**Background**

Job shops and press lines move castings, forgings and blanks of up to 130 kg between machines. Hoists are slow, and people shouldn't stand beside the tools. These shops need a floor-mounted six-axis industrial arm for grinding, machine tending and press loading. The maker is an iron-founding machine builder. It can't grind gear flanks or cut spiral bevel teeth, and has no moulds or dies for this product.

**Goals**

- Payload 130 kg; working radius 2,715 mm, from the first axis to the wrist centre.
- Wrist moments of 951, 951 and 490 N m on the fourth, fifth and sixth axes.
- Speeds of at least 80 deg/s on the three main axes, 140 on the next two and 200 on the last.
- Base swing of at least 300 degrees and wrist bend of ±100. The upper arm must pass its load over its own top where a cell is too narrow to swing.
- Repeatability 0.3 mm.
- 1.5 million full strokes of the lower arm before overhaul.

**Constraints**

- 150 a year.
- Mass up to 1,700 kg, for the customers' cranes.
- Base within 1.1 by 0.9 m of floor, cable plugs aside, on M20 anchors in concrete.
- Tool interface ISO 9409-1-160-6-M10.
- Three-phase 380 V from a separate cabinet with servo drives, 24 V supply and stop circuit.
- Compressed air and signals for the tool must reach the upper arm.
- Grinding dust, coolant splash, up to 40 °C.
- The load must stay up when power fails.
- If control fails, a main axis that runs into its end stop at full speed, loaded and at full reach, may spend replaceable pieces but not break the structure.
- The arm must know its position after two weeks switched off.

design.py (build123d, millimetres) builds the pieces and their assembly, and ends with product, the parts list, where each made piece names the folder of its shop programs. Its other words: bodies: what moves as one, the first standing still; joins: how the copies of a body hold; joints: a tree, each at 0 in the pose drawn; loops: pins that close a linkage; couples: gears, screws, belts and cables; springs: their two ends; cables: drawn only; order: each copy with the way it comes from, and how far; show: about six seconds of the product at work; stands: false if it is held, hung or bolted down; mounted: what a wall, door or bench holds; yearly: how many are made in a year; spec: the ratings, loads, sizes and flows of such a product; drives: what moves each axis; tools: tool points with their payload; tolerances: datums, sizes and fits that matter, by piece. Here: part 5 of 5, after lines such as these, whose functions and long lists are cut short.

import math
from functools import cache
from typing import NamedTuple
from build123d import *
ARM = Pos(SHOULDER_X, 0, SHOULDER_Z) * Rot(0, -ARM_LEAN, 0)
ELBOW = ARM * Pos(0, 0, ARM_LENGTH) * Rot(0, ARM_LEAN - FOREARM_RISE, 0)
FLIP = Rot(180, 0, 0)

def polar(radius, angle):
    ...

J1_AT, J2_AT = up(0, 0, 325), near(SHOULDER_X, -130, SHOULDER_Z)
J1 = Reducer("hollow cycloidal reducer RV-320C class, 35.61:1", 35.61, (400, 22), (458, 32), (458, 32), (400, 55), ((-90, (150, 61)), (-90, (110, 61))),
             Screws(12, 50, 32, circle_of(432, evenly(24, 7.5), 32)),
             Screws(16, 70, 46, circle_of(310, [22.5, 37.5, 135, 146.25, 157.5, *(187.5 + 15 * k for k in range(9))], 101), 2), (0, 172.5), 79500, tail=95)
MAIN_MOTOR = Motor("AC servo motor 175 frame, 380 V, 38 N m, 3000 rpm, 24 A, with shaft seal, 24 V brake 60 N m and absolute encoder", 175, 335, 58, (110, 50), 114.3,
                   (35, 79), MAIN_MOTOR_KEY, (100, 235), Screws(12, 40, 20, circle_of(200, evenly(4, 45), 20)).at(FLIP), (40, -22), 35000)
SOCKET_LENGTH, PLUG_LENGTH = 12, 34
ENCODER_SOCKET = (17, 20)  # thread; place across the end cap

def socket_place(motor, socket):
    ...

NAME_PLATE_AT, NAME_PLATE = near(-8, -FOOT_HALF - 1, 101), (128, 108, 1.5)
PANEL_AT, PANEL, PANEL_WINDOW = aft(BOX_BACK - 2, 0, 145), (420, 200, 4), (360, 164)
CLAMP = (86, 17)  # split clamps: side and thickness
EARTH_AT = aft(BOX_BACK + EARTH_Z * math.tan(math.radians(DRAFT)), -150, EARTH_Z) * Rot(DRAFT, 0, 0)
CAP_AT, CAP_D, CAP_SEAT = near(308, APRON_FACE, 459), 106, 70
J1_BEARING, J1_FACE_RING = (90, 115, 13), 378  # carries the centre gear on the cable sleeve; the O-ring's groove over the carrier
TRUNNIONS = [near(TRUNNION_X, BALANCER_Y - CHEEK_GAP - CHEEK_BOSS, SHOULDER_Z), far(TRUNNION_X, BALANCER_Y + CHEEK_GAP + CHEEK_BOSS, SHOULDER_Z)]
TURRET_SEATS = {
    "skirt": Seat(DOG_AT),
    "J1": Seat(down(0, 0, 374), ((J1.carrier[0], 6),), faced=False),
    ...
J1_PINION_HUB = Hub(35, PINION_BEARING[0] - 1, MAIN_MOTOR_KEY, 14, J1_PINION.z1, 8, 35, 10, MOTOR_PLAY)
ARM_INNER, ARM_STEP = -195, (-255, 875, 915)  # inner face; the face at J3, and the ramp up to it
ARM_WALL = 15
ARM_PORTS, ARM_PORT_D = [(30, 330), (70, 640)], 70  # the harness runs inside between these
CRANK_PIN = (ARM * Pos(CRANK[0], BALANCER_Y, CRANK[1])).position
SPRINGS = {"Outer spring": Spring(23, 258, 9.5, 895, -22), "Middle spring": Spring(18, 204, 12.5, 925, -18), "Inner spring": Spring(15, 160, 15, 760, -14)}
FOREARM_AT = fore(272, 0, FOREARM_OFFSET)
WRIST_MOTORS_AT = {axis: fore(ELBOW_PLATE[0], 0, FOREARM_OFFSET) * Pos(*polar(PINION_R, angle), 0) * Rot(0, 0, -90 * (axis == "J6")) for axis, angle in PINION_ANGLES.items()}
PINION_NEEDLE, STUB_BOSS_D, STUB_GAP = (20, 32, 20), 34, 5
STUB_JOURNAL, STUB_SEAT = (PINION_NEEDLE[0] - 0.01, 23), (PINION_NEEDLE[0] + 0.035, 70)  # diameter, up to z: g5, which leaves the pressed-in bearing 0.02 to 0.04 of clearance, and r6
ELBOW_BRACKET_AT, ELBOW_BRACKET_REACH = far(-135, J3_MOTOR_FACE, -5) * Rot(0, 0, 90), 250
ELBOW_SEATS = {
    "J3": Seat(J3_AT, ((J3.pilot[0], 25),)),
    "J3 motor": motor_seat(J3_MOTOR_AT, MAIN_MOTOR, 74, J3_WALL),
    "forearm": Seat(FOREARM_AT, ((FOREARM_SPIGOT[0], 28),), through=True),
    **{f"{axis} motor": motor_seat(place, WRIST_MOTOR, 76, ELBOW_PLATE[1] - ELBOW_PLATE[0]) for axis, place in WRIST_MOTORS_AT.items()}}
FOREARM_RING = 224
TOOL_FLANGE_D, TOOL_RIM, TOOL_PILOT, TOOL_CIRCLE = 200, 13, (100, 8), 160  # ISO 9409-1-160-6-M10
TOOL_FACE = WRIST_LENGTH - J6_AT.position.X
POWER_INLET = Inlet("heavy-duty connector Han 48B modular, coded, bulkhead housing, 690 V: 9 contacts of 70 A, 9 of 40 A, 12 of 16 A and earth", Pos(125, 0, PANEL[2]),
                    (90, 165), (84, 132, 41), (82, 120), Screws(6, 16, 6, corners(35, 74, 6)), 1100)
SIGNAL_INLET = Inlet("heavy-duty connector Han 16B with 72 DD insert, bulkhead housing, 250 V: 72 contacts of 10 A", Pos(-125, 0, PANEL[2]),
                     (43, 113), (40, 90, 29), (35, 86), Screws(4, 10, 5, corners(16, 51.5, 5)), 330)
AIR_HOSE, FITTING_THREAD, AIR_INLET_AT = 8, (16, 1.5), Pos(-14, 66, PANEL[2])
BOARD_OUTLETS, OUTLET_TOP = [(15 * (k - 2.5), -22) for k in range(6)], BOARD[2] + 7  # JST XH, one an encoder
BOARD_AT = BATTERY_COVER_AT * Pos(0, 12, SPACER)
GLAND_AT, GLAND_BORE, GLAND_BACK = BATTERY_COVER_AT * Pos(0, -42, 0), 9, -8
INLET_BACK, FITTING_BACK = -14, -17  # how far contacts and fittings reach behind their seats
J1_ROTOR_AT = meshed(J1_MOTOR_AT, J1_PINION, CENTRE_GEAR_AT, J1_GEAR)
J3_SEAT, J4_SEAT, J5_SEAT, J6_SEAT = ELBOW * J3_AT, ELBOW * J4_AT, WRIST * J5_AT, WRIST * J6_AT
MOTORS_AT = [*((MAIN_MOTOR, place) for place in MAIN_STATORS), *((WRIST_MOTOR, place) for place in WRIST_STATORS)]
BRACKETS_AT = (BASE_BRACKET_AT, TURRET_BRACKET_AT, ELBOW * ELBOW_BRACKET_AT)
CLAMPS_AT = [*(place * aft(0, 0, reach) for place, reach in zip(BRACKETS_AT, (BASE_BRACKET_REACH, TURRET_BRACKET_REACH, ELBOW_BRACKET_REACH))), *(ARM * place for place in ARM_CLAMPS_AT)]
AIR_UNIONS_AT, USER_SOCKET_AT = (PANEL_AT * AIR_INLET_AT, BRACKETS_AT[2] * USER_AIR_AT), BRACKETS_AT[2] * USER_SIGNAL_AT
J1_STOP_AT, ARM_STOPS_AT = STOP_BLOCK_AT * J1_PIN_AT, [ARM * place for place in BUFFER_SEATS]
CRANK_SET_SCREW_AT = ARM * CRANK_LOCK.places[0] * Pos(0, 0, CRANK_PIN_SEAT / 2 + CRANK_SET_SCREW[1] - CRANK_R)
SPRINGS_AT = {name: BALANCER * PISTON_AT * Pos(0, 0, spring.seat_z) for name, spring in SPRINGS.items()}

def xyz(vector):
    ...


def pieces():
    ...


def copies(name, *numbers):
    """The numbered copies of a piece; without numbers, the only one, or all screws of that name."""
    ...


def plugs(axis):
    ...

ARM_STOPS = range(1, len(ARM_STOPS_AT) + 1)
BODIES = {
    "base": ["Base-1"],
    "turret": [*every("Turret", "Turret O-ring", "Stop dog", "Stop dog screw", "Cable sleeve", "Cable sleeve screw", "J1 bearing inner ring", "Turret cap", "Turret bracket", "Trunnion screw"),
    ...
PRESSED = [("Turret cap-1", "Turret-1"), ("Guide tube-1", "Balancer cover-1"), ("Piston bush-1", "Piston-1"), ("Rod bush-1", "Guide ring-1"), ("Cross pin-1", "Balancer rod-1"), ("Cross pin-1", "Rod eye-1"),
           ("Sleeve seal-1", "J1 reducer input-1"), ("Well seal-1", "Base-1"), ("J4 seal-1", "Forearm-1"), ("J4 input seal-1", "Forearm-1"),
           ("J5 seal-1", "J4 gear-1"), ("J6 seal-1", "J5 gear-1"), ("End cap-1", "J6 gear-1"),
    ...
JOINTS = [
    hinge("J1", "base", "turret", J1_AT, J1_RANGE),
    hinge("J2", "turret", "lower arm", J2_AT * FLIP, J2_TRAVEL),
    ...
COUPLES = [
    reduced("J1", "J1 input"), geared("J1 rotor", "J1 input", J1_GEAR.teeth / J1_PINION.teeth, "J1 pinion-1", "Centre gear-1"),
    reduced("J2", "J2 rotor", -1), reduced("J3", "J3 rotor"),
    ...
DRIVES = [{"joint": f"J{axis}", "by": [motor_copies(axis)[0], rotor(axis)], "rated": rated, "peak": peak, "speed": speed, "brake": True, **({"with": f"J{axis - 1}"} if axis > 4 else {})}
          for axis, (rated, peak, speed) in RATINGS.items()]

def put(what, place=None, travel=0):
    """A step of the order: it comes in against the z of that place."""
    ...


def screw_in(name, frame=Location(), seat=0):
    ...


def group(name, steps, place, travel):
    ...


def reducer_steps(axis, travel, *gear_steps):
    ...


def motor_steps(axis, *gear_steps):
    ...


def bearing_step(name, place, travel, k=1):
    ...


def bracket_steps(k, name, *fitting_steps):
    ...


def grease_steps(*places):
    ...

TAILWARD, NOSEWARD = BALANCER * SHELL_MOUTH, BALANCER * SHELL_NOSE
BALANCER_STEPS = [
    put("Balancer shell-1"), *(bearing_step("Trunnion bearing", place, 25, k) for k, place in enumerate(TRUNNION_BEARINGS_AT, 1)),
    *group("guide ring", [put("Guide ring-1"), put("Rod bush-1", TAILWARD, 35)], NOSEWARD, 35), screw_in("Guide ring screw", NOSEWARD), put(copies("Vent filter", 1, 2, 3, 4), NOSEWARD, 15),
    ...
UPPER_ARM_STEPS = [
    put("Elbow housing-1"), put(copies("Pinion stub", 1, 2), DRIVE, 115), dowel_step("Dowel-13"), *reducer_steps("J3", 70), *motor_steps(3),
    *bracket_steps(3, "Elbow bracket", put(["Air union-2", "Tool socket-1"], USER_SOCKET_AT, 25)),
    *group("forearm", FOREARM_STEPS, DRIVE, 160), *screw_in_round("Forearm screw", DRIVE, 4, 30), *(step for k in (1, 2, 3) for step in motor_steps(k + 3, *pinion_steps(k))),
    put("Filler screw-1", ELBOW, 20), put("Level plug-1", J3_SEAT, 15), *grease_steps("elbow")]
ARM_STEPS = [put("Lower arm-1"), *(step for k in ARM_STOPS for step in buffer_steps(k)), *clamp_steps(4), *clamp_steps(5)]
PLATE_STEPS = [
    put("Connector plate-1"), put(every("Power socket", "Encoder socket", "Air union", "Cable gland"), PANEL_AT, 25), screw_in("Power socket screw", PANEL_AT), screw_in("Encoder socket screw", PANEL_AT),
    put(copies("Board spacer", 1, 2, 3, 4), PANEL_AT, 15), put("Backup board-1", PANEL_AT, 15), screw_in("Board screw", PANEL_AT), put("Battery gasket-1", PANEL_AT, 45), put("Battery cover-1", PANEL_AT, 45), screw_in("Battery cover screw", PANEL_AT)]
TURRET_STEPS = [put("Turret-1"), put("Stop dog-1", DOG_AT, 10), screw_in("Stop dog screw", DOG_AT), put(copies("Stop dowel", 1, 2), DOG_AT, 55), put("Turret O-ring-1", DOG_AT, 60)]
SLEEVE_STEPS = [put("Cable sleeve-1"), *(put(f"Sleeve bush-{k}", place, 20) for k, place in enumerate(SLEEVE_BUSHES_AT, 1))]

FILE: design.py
ORDER = [
    put("Base-1"), *bracket_steps(1, "Base bracket"), put("Stop block-1", J1_AT, 40), screw_in("Stop block screw"),
    *group("J1 stop pin", [put("J1 stop pin-1"), put("Buffer-1", J1_STOP_AT * FLIP, 100)], J1_STOP_AT, 60),
    put("Earth washer-1", EARTH_AT, 10), screw_in("Earth screw"), put("Name plate-1", NAME_PLATE_AT, 10), screw_in("Name plate screw", NAME_PLATE_AT),
    put("Well seal-1", J1_AT, 120), *grease_steps("well"), *reducer_steps("J1", 110, put("Sleeve seal-1", J1_AT, 20)),
    *group("centre gear", [put("Centre gear-1"), bearing_step("J1 bearing", J1_AT, 20)], J1_AT, 10), screw_in("Centre gear screw", J1_AT),
    *group("turret", TURRET_STEPS, J1_AT, 80), screw_in("J1 output screw", J1_AT),
    {"group": "cable sleeve", "steps": SLEEVE_STEPS}, {"put": ["@cable sleeve"], "path": [[0, 0, 232], [0, -60, 0], [0, 0, 500]]},
    {"put": copies("Cable sleeve screw"), "path": [[0, 0, 30], [0, -70, 0], [0, 0, 550]]}, put("Turret cap-1", CAP_AT, 25),
    *motor_steps(1, *group("J1 pinion", [put("J1 pinion-1"), bearing_step("J1 pinion bearing", J1_ROTOR_AT * FLIP, 75)], J1_ROTOR_AT, 70),
                 put("J1 pinion set screw-1", J1_ROTOR_AT * J1_PINION_HUB.screw_place(), 20)),
    *reducer_steps("J2", 220), *motor_steps(2), *bracket_steps(2, "Turret bracket"), *grease_steps("turret"),
    *group("lower arm", ARM_STEPS, J2_AT, 150), screw_in("J2 output screw", J2_AT),
    *group("balancer", BALANCER_STEPS, TAILWARD, 700), put("Trunnion pin-1", TRUNNIONS[0], 80), put("Trunnion pin-2", TRUNNIONS[1], 80),
    screw_in("Trunnion screw", TRUNNIONS[0], 1), screw_in("Trunnion screw", TRUNNIONS[1], 2),
    put("Crank pin-1", J2_AT, 160), put("Crank pin set screw-1", CRANK_SET_SCREW_AT, 40), {"put": ["Keeper-1"], "path": [[0, 8, 0], [-60, 0, 0], [0, 0, 500]]},
    screw_in("Keeper screw with thread lock", J2_AT * FLIP), put(copies("Jack thread plug", 1, 2), TAILWARD, 25),
    *group("upper arm", UPPER_ARM_STEPS, J3_SEAT * FLIP, 120), screw_in("J3 output screw", J3_SEAT),
    *(put(plugs(axis), place * socket_place(motor, motor.power), 14) for axis, (motor, place) in enumerate(MOTORS_AT, 1)),
    put("Plate gasket-1", PANEL_AT, 20), *group("connector plate", PLATE_STEPS, PANEL_AT, 50), screw_in("Connector plate screw")]


# ---------------------------------------------------------------- harness
MAIN_CABLE, WRIST_CABLE, ENCODER_CABLE, TOOL_CABLE, BACKUP_LEAD = 16, 12, 7, 5.5, 2.5
POWER_ROWS, SIGNAL_ROWS = 18, 13  # from one motor's contacts to the next one's
# Where each line lies in the bundle's section: up to the turret's clamp, and along the arm, where the cables of J1 and J2 have left it.
POWER_SPOTS = {1: [(-3.9, 14.2)], 2: [(-14.5, 2.2)], 3: [(-7.9, -12.4), (-8.9, -4.7)], 4: [(16, 4.7), (11.3, 4.3)], 5: [(-0.6, 0.5), (-7.7, 9.3)], 6: [(11.6, -12), (6, -10.4)]}
ENCODER_SPOTS = {1: [(7.1, 10.6)], 2: [(2.8, -8.3)], 3: [(2.7, -18.9), (-2.6, -14.3)], 4: [(13.3, 13.8), (7, 12.8)], 5: [(7.2, 17.8), (0.2, 14.6)], 6: [(18.4, -5.4), (13.7, -4.9)]}
AIR_SPOTS, TOOL_SPOTS = [(9, -2.4), (2.2, 0)], [(7.3, 4.4), (2.3, 8.6)]
ARM_PORTS_AT = [ARM * Pos(x, ARM_INNER - ARM_WALL / 2, z) for x, z in ARM_PORTS]


def station(body, frame, point, way):
    return body, (frame * Pos(point)).position, (frame * Pos(way)).position - frame.position


def through_clamp(body, k, way):
    """Straight through a clamp and its bracket, along the clamp's z or against it."""
    return [station(body, CLAMPS_AT[k - 1], (0, 0, z), (0, 0, way)) for z in (-30, CLAMP[1] + 12)[::way]]


WORLD = Location()
# The clamps take every pull. J1's twist spreads over the metre of harness between the base's clamp and the turret's; the loops behind J2 and J3 are longer than their joints' ranges ask.
TRUNK = [*through_clamp("base", 1, -1), station("base", WORLD, (-110, 0, 62), (1, 0, 0)), station("base", WORLD, (0, 0, 165), (0, 0, 1)),
         station("turret", WORLD, (0, 0, 560), (0, 0, 1)), *through_clamp("turret", 2, 1)]
ARM_RUN = [station("lower arm", ARM, (-100, -60, 510), (0, 0, 1)), station("lower arm", ARM, (-20, -65, 590), (1, 0, 0)), station("lower arm", ARM, (60, -70, 505), (0, 0, -1)),
           station("lower arm", ARM_PORTS_AT[0], (0, 35, 0), (0, -1, 0)), station("lower arm", ARM_PORTS_AT[0], (0, -25, 0), (0, -1, 0)),
           station("lower arm", ARM, (50, -330, 485), (0.13, 0, 1)),
           station("lower arm", ARM_PORTS_AT[1], (0, -25, 0), (0, 1, 0)), station("lower arm", ARM_PORTS_AT[1], (0, 35, 0), (0, 1, 0)),
           station("lower arm", ARM, (-10, 60, 630), (-0.8, 1, -0.2)), station("lower arm", ARM, (-220, 185, 690), (-0.6, 0.1, 1)),
           *through_clamp("upper arm", 3, 1)]
BRANCHES = {1: [station("turret", WORLD, (135, -10, 925), (1, 0.4, 0)), station("turret", WORLD, (220, 85, 885), (0, 1, -0.5))],
            2: [station("turret", WORLD, (90, 40, 925), (0.4, 1, 0)), station("turret", WORLD, (140, 325, 860), (0, 1, -0.6))],
            3: [*ARM_RUN, station("upper arm", ELBOW, (-225, 205, 175), (-1, 0.4, 0)), station("upper arm", ELBOW, (-300, 255, 100), (0, 0.4, -1))],
            4: [*ARM_RUN], 5: [*ARM_RUN, station("upper arm", ELBOW, (-170, 215, 220), (-0.1, 0.1, 1))],
            6: [*ARM_RUN, station("upper arm", ELBOW, (-290, 80, 120), (-0.3, -1, 0.2)), station("upper arm", ELBOW, (-270, -50, 150), (1, -0.6, 0.3))]}


def line(diameter, through, finish="black rubber"):
    return {"d": diameter, "finish": finish, "through": [[body, xyz(point), xyz(way)] for body, point, way in through]}


def contacts(inlet, x, y, way=-1):
    return station("base", PANEL_AT * inlet.at, (x, y, INLET_BACK), (0, 0, way))


def in_bundle(start, stations, spots):
    """From the base along the bundle, at its spots of the section."""
    through, side = [start], Vector(0, 1, 0)
    for k, (body, point, way) in enumerate(stations):
        last, way, spot = through[-1][2], way.normalized(), spots[0 if k < len(TRUNK) else -1]
        side -= (last + way) * (side.dot(way) / (1 + last.dot(way)))
        through.append((body, Plane(point, side, way).from_local_coords(spot), way))
    return through


def motor_cables(axis):
    """Power and encoder, each from its socket in the base to its plug on the motor."""
    motor, place = MOTORS_AT[axis - 1]
    for diameter, inlet, rows, spots, socket in ((MAIN_CABLE if motor is MAIN_MOTOR else WRIST_CABLE, POWER_INLET, POWER_ROWS, POWER_SPOTS, motor.power),
                                                 (ENCODER_CABLE, SIGNAL_INLET, SIGNAL_ROWS, ENCODER_SPOTS, ENCODER_SOCKET)):
        through = in_bundle(contacts(inlet, 0, rows * (axis - 3.5)), TRUNK + BRANCHES[axis], spots[axis])
        yield line(diameter, [*through, station(through[-1][0], place * socket_place(motor, socket), (0, 0, PLUG_LENGTH), (0, 0, -1))])


def tool_line(diameter, start, spots, end, finish):
    """In the bundle to the elbow's clamp, and back down to its fitting on the bracket."""
    span = (end.position - CLAMPS_AT[2].position).dot(Plane(BRACKETS_AT[2]).z_dir)
    bow = station("upper arm", BRACKETS_AT[2], (span / 2 - 25, 0, ELBOW_BRACKET_REACH + span / 2), (0, 0, -1))
    return line(diameter, [*in_bundle(start, TRUNK + ARM_RUN, spots), bow, station("upper arm", end, (0, 0, FITTING_BACK), (0, 0, 1))], finish)


def backup_lead(axis):
    """From its outlet on the board, through the gland, to its encoder's contacts in the socket."""
    outlet = (BOARD_AT * Pos(*BOARD_OUTLETS[axis - 1], OUTLET_TOP)).position
    hole, end = (GLAND_AT * Pos(*polar(2.6, 240 - 60 * axis), 0)).position, (SIGNAL_INLET.at * Pos(-10, SIGNAL_ROWS * (axis - 3.5), 0)).position
    bow = lambda a, b, z: station("base", PANEL_AT, ((a.X + b.X) / 2, (a.Y + b.Y) / 2, z), (b.X - a.X, b.Y - a.Y, 0))
    return line(BACKUP_LEAD, [station("base", PANEL_AT, tuple(outlet), (0, 0, 1)), bow(outlet, hole, 39), *(station("base", PANEL_AT, (hole.X, hole.Y, z), (0, 0, -1)) for z in (20, -6)),
                              bow(hole, end, -55), contacts(SIGNAL_INLET, -10, SIGNAL_ROWS * (axis - 3.5), 1)])


TOOL_LINES = [tool_line(AIR_HOSE, station("base", AIR_UNIONS_AT[0], (0, 0, FITTING_BACK), (0, 0, -1)), AIR_SPOTS, AIR_UNIONS_AT[1], "blue plastic"),
              tool_line(TOOL_CABLE, contacts(SIGNAL_INLET, 10, 0), TOOL_SPOTS, USER_SOCKET_AT, "black rubber")]
TOOL_POINT = xyz((J6_SEAT * Pos(0, 0, TOOL_FACE)).position)
PAYLOAD, WRIST_MOMENTS = 130, {"J4": 951, "J5": 951, "J6": 490}
SHOW = [(-40, 62, -12, 0, 56, 0, 1.2), (-40, 76, -2, 0, 32, 90, 0.7), (-40, 40, -20, 0, 86, 90, 0.8), (70, 25, -5, 180, -40, -120, 1.5), (70, 62, -36, 180, 10, -120, 0.8), (0, 0, 0, 0, 0, 0, 1.4)]


def pilot(seat):
    return {"at": xyz((seat.at * Pos(seat.steps[0][0] / 2, 0, -3)).position), "size": "H7"}


def gear_centres(face, datum, *seats):
    """The bores that set the centre distances of spur gears, placed from a face and its pilot."""
    return {"datums": [xyz(face.position), pilot(datum)["at"]], "features": [pilot(datum), *(pilot(seat) | {"position": 0.1} for seat in seats)]}


TOLERANCES = {"Turret": gear_centres(J1_AT * Pos(J1_FACE_RING / 2 - 10, 0, J1.carrier[1]), *(TURRET_SEATS[name] for name in ("J1", "sleeve", "J1 motor"))),
              "Elbow housing": gear_centres(FOREARM_AT * Pos(FOREARM_RING / 2, 0, 0), ELBOW_SEATS["forearm"], *(ELBOW_SEATS[f"{axis} motor"] for axis in WRIST_MOTORS_AT)),
              "Pinion stub": {"features": [{"at": [STUB_JOURNAL[0] / 2, 0, PINION_NEEDLE[2] / 2], "size": [-0.006, 0.003], "ra": 0.2}]},
              "together": [["Stop dog", "Turret"]]}

product = {
    "name": "GSK six-axis industrial robot",
    "yearly": 150,
    "pieces": pieces(),
    "bodies": BODIES,
    "joins": [*([*pair, "press"] for pair in PRESSED), *([f"Arm buffer-{k}", f"Crush cup-{k}", "glue"] for k in ARM_STOPS), ["Balancer rod-1", "Piston-1", "weld"]],
    "joints": JOINTS,
    "loops": [{"between": ["balancer rod", "lower arm"], "at": xyz(CRANK_PIN), "axis": [0, 1, 0]}],
    "couples": COUPLES,
    "springs": [{"copy": f"{name}-1", "from": ["balancer", xyz((place * Pos(0, 0, SPRINGS[name].fitted)).position)], "to": ["balancer rod", xyz(place.position)]}
                for name, place in SPRINGS_AT.items()],
    "drives": DRIVES,
    "tools": [{"on": "Tool flange-1", "at": TOOL_POINT, "payload_kg": PAYLOAD}],
    # Sockets and plugs are rated for the peak currents; the cables for the lasting ones, and they bear the peaks for the second that a joint speeds up.
    # Supply, all fused in the cabinet, whose two-channel stop circuit cuts the six drives and lets the brakes close; the base has its own earth screw:
    # - 3 x 380 V from one servo drive a motor, 24 A rated and 51 A peak for J1 to J3, 10 A and 22 A for J4 to J6: 18 contacts of the Power socket, then that motor's shielded cable for 90 C,
    #   with its earth core: 4 x 6 mm2 in 16 mm for J1 to J3, good for 28 A in this bundle at 40 C, and 4 x 1.5 mm2 in 12 mm for J4 to J6, good for 12 A
    # - 24 V, 6 A from the brake supply, one output a brake: 12 contacts of the Power socket, then a pair of 1.5 mm2 in the same cable
    # - 5 V, 1.5 A and serial data from each drive's encoder input, and the winding's thermistor: 36 contacts and 6 shields of the Encoder socket, then that motor's 7 mm cable
    # - 3.6 V, 0.3 mA from the cell on the backup board, through a 250 mA fuse and a diode, one outlet an encoder: a 2.5 mm lead to 12 contacts of the Encoder socket, then a pair in the same cable
    # - 24 V, 2 A and six signals from the cabinet's tool outputs and inputs: 8 contacts of the Encoder socket, then a 5.5 mm cable to the Tool socket; beside it, 8 mm hose for the tool's air
    "cables": [*(cable for axis in BRANCHES for cable in motor_cables(axis)), *map(backup_lead, BRANCHES), *TOOL_LINES],
    "order": ORDER,
    "show": [{"move": {f"J{axis}": angle for axis, angle in enumerate(pose, 1)}, "seconds": seconds} for *pose, seconds in SHOW],
    "tolerances": TOLERANCES,
    "stands": False,
    "mounted": ["Base-1"],
    "spec": {"grams": 1420000, "volts": 380, "mates": [["Tool flange-1", f"PCD {TOOL_CIRCLE}"]],
             "loads": [{"on": "Tool flange-1", "newtons": round(PAYLOAD * 9.81), "way": [0, 0, -1], "at": TOOL_POINT},
                       *({"joint": joint, "newton_metres": moment} for joint, moment in WRIST_MOMENTS.items())]},
}
